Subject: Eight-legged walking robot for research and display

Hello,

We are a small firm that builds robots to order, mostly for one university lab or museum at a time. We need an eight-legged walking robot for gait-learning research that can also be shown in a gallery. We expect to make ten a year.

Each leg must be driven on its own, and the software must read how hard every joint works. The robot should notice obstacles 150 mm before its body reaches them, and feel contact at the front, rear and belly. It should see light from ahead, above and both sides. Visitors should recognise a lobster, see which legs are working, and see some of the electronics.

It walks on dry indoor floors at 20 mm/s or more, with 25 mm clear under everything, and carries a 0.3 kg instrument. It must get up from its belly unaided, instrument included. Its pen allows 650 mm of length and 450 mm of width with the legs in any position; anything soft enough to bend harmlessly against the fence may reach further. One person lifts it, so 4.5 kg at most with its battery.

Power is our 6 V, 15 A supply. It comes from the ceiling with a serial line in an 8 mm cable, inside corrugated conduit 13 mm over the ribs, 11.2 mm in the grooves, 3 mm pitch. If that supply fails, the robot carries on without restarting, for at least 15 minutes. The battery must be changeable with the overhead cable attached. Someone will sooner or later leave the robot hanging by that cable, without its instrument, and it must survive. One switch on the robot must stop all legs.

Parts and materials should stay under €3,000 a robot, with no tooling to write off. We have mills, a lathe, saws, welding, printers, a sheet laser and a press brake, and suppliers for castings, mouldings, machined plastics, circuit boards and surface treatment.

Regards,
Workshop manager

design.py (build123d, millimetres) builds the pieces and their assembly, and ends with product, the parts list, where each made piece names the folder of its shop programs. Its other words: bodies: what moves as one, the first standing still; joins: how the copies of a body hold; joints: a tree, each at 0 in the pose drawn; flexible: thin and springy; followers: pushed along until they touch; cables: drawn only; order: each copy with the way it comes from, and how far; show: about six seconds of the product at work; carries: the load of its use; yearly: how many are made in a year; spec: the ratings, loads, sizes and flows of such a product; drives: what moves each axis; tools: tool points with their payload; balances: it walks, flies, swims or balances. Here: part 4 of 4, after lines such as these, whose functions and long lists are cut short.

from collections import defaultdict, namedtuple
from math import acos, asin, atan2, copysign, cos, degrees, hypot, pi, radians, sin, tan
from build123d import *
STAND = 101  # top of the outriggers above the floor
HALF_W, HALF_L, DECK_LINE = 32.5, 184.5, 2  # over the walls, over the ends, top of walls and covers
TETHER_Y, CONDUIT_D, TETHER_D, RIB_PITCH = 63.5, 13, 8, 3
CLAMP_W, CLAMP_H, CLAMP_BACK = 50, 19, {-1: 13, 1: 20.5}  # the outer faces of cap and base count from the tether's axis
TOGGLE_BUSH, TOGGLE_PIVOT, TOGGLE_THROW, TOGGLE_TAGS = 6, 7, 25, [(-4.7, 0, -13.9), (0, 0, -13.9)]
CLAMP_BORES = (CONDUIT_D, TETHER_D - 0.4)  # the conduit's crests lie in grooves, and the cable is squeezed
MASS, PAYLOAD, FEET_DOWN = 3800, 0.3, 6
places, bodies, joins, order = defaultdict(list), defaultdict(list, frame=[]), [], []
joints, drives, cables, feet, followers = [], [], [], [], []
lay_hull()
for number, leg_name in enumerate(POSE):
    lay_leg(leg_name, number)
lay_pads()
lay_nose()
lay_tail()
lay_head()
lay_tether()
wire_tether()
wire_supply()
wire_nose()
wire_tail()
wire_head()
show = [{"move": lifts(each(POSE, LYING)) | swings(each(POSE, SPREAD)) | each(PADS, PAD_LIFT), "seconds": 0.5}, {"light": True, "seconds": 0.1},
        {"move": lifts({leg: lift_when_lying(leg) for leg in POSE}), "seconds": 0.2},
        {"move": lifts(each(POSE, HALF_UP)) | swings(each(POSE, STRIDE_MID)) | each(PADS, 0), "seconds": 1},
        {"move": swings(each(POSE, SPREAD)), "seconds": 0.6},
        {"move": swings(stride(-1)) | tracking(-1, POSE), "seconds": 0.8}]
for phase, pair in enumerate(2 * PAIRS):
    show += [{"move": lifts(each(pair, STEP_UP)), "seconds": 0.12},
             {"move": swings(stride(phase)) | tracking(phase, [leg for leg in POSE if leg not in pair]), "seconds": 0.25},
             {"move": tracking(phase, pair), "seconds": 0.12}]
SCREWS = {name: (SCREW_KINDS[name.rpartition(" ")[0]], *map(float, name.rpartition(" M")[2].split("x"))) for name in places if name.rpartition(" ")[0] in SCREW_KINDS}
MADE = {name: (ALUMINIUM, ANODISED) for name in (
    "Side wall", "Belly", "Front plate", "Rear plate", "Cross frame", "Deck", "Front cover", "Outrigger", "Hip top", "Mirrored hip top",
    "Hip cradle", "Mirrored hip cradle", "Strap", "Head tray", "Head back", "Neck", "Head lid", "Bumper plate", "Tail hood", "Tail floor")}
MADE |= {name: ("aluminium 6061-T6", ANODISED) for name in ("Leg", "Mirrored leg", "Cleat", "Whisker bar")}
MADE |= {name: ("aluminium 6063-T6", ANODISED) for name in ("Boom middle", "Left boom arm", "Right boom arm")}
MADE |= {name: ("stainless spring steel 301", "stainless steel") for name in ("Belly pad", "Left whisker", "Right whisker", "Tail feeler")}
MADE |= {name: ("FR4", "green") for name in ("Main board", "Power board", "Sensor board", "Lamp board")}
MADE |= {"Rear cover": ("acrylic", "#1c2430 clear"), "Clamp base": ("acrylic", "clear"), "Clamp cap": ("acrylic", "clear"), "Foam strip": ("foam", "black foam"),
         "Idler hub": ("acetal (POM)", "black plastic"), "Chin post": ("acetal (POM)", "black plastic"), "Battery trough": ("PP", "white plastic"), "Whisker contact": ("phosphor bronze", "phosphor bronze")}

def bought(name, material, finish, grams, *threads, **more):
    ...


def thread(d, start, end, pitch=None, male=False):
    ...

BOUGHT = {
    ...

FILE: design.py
    "Switch nut": bought("panel nut M6 x 0.75, 8 across flats", "brass", "nickel plated", 0.4, thread(TOGGLE_BUSH, (0, 0, 0), (0, 0, 2), 0.75)),
    "Conduit": bought("corrugated conduit 13 x 10, black polyamide", "PA6", "black plastic", 14),
    **{name: {"bought": f"{standard} M{d:g}x{length:g}", "finish": "blackened steel" if standard == "ISO7380" else "stainless steel"} for name, (standard, d, length) in SCREWS.items()},
}

product = {
    "name": "Eight-legged walking robot",
    "yearly": 10,
    "pieces": {**{name: {"folder": name.lower().replace(" ", "_"), "material": material, "finish": finish, **({"flexible": True} if "spring" in material else {})} for name, (material, finish) in MADE.items()}, **BOUGHT},
    "bodies": dict(bodies),
    "joins": joins,
    "joints": joints,
    "followers": followers,
    "drives": drives,
    "tools": feet,
    # Supply: 6 V, 15 A by the tether's two 2.5 mm2 cores and an XT60 plug, or from the 6 V 5 Ah battery by 1.5 mm2 silicone leads and an XT30 plug. Each source meets its own 15 A fuse first.
    # Changeover: each source feeds through an ideal diode (LTC4412 and a P-channel transistor), so a dead or reversed one is blocked.
    # The battery has a second transistor, back to back with the first; a supervisor keeps it off while the tether gives over 4.75 V, so even a full battery then gives only 2 mA, and it is on within 0.5 ms when the tether fails.
    # Charging: a 0.5 A charger at the rear socket feeds the battery through a 0.75 A resettable fuse and a diode; the processor drops the servos when the cells fall to 5 V.
    # Servo rail: 6 V, 10 A in getting up and 14.4 A at most, through the 16 A cut-off relay K1, by two 1.5 mm2 silicone wires and an XT30 plug to the main board's planes.
    # A servo takes 1.25 A a N m, and 2.9 A stalled; the processor reads the sixteen shunts, and eases the legs when one servo passes 1.25 A or all together 14.4 A.
    # Stop: the rear toggle switch feeds K1's coil and the logic, so it cuts all sixteen servos; K1 also drops when the processor's watchdog resets it.
    # Logic rail: 6 V, 0.4 A behind a 0.75 A resettable fuse, by the 8-core link; the main, sensor and lamp boards each regulate it to 3.3 V.
    # Servos: each has its own driver and potentiometer, and a 3-core lead (3 A), fitted with a keyed plug, to its own socket with a pulse pin, a 1.25 A resettable fuse and a 0.1 ohm shunt. There are no brakes and no fan.
    # Head: nine light sensors and four infrared receivers, each with a 1k load of its own, go to the sensor board's multiplexer, four emitters to its transistor; an 8-core cable joins it to the main board.
    # A port expander on the sensor board sets multiplexer and transistor, and shares a two-wire bus with the distance sensor, so supply, return, bus and multiplexer output take five of the eight cores.
    # The distance sensor takes 0.1 A in turn with the emitters' 0.2 A, so the logic rail's 0.4 A stands.
    # Lamps: two shift registers on the lamp board, by a 6-core cable.
    # Touch: four boom switches go to the "boom" plug; two whiskers and the chin sensor to the "chin" plug, the front belly switch to its own, each pair to a processor input, 0.1 mA a contact.
    # The two tail switches and the rear belly switch go to the "rear" plug at the hatch, and on through the link, as does the tether's serial line.
    "cables": cables,
    "order": order,
    "show": show,
    "carries": [{"on": ["Front cover-1"], "newtons": 3}],  # a payload of 0.3 kg
    "spec": {"grams": MASS, "volts": 6, "watts": 90, "loads": [{"on": "Clamp base-1", "newtons": 37, "way": [0, 0, 1], "at": [0, TETHER_Y + CLAMP_BORES[0] / 2, STAND + DECK_LINE + CLAMP_H]}]},  # it may hang by its tether
    "balances": True,
}
